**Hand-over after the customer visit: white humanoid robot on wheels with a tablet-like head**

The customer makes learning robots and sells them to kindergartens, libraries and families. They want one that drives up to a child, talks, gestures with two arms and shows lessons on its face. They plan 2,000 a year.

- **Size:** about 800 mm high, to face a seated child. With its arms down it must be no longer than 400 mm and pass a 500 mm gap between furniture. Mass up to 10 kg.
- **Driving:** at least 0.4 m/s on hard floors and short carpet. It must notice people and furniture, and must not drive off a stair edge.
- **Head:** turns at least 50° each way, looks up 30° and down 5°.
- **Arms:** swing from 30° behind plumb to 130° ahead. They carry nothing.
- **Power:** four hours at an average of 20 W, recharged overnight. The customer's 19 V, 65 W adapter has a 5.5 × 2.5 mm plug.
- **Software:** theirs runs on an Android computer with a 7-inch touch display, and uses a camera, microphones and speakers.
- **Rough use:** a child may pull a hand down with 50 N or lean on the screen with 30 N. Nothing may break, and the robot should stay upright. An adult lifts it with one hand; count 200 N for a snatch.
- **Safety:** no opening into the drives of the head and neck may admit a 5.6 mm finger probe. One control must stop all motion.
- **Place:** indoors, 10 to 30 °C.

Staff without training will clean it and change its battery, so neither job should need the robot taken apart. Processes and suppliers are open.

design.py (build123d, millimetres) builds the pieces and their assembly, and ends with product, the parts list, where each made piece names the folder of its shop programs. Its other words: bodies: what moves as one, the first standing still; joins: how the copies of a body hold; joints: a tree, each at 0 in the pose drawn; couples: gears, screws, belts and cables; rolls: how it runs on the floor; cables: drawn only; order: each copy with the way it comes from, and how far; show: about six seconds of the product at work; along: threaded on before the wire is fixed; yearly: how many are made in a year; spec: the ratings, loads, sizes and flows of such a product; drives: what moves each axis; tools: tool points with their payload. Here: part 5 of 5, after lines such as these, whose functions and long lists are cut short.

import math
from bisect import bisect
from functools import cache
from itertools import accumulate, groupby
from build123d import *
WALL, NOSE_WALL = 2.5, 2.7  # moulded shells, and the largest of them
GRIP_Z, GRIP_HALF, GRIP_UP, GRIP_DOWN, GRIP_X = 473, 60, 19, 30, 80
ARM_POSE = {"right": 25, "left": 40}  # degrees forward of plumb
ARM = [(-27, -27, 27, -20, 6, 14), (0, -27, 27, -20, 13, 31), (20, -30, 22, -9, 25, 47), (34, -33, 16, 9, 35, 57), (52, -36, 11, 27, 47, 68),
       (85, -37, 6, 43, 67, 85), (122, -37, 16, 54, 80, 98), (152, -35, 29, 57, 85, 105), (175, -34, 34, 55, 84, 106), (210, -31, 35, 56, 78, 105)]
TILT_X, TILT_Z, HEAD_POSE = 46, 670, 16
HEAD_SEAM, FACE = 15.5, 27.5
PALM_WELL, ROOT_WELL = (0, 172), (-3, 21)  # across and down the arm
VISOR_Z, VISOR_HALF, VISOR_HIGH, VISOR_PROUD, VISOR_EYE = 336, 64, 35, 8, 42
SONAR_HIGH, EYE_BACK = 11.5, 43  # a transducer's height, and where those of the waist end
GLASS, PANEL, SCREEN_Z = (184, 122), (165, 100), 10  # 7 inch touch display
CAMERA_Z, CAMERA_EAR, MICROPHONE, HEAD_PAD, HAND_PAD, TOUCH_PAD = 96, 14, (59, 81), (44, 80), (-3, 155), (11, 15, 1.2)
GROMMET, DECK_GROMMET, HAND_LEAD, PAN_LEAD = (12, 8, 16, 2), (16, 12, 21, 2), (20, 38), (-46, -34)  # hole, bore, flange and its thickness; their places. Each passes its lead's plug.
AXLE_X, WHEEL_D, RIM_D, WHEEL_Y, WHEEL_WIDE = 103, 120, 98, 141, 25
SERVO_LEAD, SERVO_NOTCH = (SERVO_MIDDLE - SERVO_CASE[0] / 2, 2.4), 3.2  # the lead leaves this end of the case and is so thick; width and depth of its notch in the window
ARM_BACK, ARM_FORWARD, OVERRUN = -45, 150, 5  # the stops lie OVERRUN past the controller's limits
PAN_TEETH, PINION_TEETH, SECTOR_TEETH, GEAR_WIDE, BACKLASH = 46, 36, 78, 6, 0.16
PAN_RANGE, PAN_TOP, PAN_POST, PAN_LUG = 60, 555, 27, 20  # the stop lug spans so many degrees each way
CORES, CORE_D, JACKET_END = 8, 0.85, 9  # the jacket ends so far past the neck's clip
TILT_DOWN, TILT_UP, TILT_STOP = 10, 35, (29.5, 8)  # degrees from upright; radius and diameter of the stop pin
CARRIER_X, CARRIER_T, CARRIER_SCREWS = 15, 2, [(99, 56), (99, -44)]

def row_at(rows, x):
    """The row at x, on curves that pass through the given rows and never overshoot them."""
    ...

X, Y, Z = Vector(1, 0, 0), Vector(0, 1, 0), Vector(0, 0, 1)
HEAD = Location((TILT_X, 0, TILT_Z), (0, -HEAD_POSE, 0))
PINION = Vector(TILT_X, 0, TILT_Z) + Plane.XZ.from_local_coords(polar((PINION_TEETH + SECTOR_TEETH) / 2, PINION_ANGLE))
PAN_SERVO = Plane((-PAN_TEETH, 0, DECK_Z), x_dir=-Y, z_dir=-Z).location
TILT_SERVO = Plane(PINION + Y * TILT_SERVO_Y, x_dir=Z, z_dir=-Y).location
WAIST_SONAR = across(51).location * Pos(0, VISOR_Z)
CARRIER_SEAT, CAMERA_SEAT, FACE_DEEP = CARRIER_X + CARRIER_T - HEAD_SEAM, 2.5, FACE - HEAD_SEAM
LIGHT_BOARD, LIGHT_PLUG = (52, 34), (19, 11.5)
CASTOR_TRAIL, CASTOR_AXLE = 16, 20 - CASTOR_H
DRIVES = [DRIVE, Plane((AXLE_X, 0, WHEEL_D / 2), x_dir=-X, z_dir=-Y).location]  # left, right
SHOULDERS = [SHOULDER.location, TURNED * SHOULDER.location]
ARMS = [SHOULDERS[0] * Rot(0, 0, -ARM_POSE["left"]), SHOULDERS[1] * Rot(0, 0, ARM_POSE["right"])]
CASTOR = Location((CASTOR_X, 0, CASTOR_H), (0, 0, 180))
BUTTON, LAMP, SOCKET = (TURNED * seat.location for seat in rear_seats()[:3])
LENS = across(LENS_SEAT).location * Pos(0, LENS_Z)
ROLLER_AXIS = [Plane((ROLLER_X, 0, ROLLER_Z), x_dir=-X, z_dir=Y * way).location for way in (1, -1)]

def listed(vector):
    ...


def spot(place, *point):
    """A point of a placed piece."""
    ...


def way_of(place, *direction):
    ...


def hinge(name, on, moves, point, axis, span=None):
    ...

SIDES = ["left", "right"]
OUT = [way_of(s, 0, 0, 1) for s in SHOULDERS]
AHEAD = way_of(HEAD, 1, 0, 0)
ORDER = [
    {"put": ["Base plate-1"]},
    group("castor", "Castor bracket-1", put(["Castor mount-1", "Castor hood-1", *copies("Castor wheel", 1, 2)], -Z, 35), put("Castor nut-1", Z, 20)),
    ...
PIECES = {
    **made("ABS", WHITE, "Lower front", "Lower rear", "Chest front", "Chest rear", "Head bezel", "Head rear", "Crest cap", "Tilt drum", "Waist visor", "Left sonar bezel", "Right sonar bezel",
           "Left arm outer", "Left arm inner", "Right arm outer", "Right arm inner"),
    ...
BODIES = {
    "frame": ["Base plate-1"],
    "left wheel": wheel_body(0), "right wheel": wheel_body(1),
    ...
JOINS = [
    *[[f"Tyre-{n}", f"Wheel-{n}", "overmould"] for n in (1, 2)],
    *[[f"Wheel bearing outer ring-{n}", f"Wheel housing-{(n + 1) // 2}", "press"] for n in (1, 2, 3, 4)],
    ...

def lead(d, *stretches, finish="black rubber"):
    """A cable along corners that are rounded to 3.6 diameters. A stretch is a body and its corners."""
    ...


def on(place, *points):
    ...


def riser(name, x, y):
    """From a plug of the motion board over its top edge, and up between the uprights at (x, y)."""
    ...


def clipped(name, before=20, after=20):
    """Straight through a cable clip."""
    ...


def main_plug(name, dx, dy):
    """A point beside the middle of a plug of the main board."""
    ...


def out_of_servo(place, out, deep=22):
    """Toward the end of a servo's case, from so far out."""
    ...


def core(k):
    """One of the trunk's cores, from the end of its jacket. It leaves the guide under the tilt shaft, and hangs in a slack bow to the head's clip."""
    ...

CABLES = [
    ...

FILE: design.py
    lead(2, ("frame", *riser("waist sonar", 4, 22), (21, 8, 314), *on(WAIST_SONAR, (0, 0, -22), (0, 0, -6.6)))),
    *[lead(1.2, ("frame", *[(x, way * y, VISOR_Z) for x, y in ((EYE_BACK, VISOR_EYE), (EYE_BACK - 5.5, VISOR_EYE), (EYE_BACK - 5.5, 18), (WAIST_SONAR.position.X - 1.6, 18))])) for way in (1, -1)],
    *[lead(1.2, ("frame", *[Vector(p) + Y * dy for p in (*riser("light", 16, 16), (18, 16, 466), (58, LIGHT_PLUG[0], 488), *on(LENS, (*LIGHT_PLUG, -18), (*LIGHT_PLUG, -3.1)))]), finish=f"{colour} plastic")
      for dy, colour in ((-1.25, "black"), (0, "red"), (1.25, "white"))],
    lead(SERVO_LEAD[1], ("frame", *riser("pan", -24, -18), (-24, -22, 440), (*PAN_LEAD, 470), (*PAN_LEAD, 528), (-63, -14, 528), (-63, 40, 528), *out_of_servo(PAN_SERVO, 10))),
    lead(SERVO_LEAD[1], ("frame", *riser("tilt", -16, 14), *clipped("tilt"), (-16, 10, 420), (-22, -8, 452)), ("neck", (-3, -1.5, 476), (-3, -1.5, 576), *out_of_servo(TILT_SERVO, 20, 10))),
    lead(3.5, ("frame", *riser("right head", -4, 0), *clipped("trunk"), (18, -8, 446)), ("neck", (2.6, 1, 474), (2.6, 1, 574), (14.5, 8, 580), (13, 23, 585), *clipped("neck", 19, JACKET_END))),
    *[core(k) for k in range(CORES)],
    lead(2.5, ("frame", *riser("left head", -4, 0)[:3], riser("right head", -4, 0)[3])),  # the trunk's second plug
    lead(0.6, ("head", *on(HEAD, (FACE - 6.85, 30, -14), (8, 30, -14)), main_plug("display", 10, 0), main_plug("display", 2.5, 0)), finish="#c8862a plastic"),  # this and the next are flat ribbons
    lead(0.6, ("head", *on(HEAD, (HEAD_SEAM + CAMERA_SEAT - 1, 0, CAMERA_Z), (12, 0, CAMERA_Z), (12, 28, 74)), main_plug("camera", 0, 28), main_plug("camera", 0, 2.5)), finish="#c8862a plastic"),
    *[lead(1, ("head", *on(HEAD, *points), main_plug("sensors", dx, 22), main_plug("sensors", dx, 2.5))) for dx, points in (
        (-6, [(HEAD_SEAM + 6.8, *MICROPHONE), (9, *MICROPHONE)]),
        (0, [(HEAD_SEAM + 6.8, -MICROPHONE[0], MICROPHONE[1]), (11, -MICROPHONE[0], MICROPHONE[1]), (11, -40, 70), (11, 45, 70)]),
        (6, [(FACE - WALL - TOUCH_PAD[2], *HEAD_PAD), (9, *HEAD_PAD)]))],
    lead(1.2, ("head", *on(HEAD, (CARRIER_X - 0.6, -78, 44), (7, -78, 44), (7, 20, 40)), main_plug("antenna", 14, 0), main_plug("antenna", 2, 0))),
]

product = {
    "name": "Hancom home robot",
    "yearly": 2000,
    "pieces": PIECES,
    "bodies": BODIES,
    "joins": JOINS,
    "joints": [
        *[hinge(f"{name} wheel", "frame", f"{name} wheel", spot(d, 0, 0, WHEEL_Y), Y) for name, d in zip(SIDES, DRIVES)],
        hinge("castor swivel", "frame", "castor", CASTOR.position, Z),
        *[hinge(f"castor wheel {n}", "castor", f"castor wheel {n}", spot(CASTOR, CASTOR_TRAIL, 0, CASTOR_AXLE), Y) for n in (1, 2)],
        hinge("tail roller", "frame", "tail roller", ROLLER_AXIS[0].position, Y),
        *[hinge(f"{name} shoulder", "frame", f"{name} arm", s.position, out * way, [ARM_BACK - ARM_POSE[name], ARM_FORWARD - ARM_POSE[name]]) for name, s, out, way in zip(SIDES, SHOULDERS, OUT, (-1, 1))],
        hinge("head pan", "frame", "neck", (0, 0, PAN_TOP), Z, [-PAN_RANGE, PAN_RANGE]),
        hinge("pan pinion", "frame", "pan pinion", PAN_SERVO.position, Z),
        hinge("head tilt", "neck", "head", (TILT_X, 0, TILT_Z), -Y, [-TILT_DOWN - HEAD_POSE, TILT_UP - HEAD_POSE]),
        hinge("tilt pinion", "neck", "tilt pinion", PINION, -Y),
        {"name": "power button", "type": "slide", "on": "frame", "moves": "button", "at": spot(BUTTON, 0, 0, 2.2), "axis": listed(way_of(BUTTON, 0, 0, -1)), "range": [0, 3]},
    ],
    "couples": [
        {"follows": "pan pinion", "drive": "head pan", "ratio": -1, "between": ["Pan pinion-1", "Pan gear-1"]},
        {"follows": "tilt pinion", "drive": "head tilt", "ratio": -SECTOR_TEETH / PINION_TEETH, "between": ["Tilt pinion-1", "Tilt sector-1"]},
    ],
    "drives": [
        *[{"joint": f"{name} wheel", "by": [f"Wheel motor-{n}", f"Wheel motor shaft-{n}"], "rated": 0.6, "peak": 2, "speed": 480} for n, name in enumerate(SIDES, 1)],
        *[{"joint": f"{name} shoulder", "by": [f"Servo-{n}", f"Servo output-{n}"], "rated": 0.65, "peak": 1.8, "speed": 90} for n, name in enumerate(SIDES, 1)],
        {"joint": "head pan", "by": ["Servo-3", "Servo output-3"], "rated": 0.6, "peak": 1.8, "speed": 90},
        {"joint": "head tilt", "by": ["Tilt servo-1", "Tilt servo output-1"], "rated": 0.85, "peak": 2.5, "speed": 45},
    ],
    "tools": [{"on": f"{name.title()} arm outer-1", "at": spot(a, 0, ARM[-1][0] - 1, ARM[-1][4] + 1), "payload_kg": 0} for name, a in zip(SIDES, ARMS)],  # the hands only gesture
    "rolls": {"along": [1, 0, 0], "wheels": [["left wheel", "Tyre-1"], ["right wheel", "Tyre-2"], ["castor wheel 1", "Castor wheel-1"], ["castor wheel 2", "Castor wheel-2"]]},
    "cables": CABLES,
    "order": ORDER,
    "show": [
        {"move": {"roll": 350, "left shoulder": -60, "right shoulder": 15}, "seconds": 1.5},
        {"move": {"head pan": -55, "head tilt": -20, "right shoulder": 115}, "light": True, "seconds": 1.3},
        {"move": {"head tilt": 15, "right shoulder": 70}, "seconds": 0.9},
        {"move": {"head pan": 45, "left shoulder": 100, "right shoulder": 115}, "seconds": 1.8},
        {"move": {"head pan": 0, "head tilt": 0, "left shoulder": 0, "right shoulder": 0}, "seconds": 1.3},
    ],
    "spec": {"size": [None, None, 800], "grams": 10000, "volts": 14.4, "watts": 20, "run_hours": 4,
             "loads": [{"on": "Left arm outer-1", "newtons": 50, "way": [0, 0, -1], "at": spot(ARMS[0], 0, PALM_WELL[1], row_at(ARM, PALM_WELL[1])[5])},  # a child pulls a hand,
                       {"on": "Display-1", "newtons": 30, "way": listed(-AHEAD), "at": spot(HEAD, FACE, 0, SCREEN_Z)},  # or leans on the screen;
                       {"on": "Chest rear-1", "newtons": 200, "way": [0, 0, 1], "at": [-GRIP_X - 20, 0, GRIP_Z + GRIP_UP]}]},  # the robot is snatched up by its grip
}
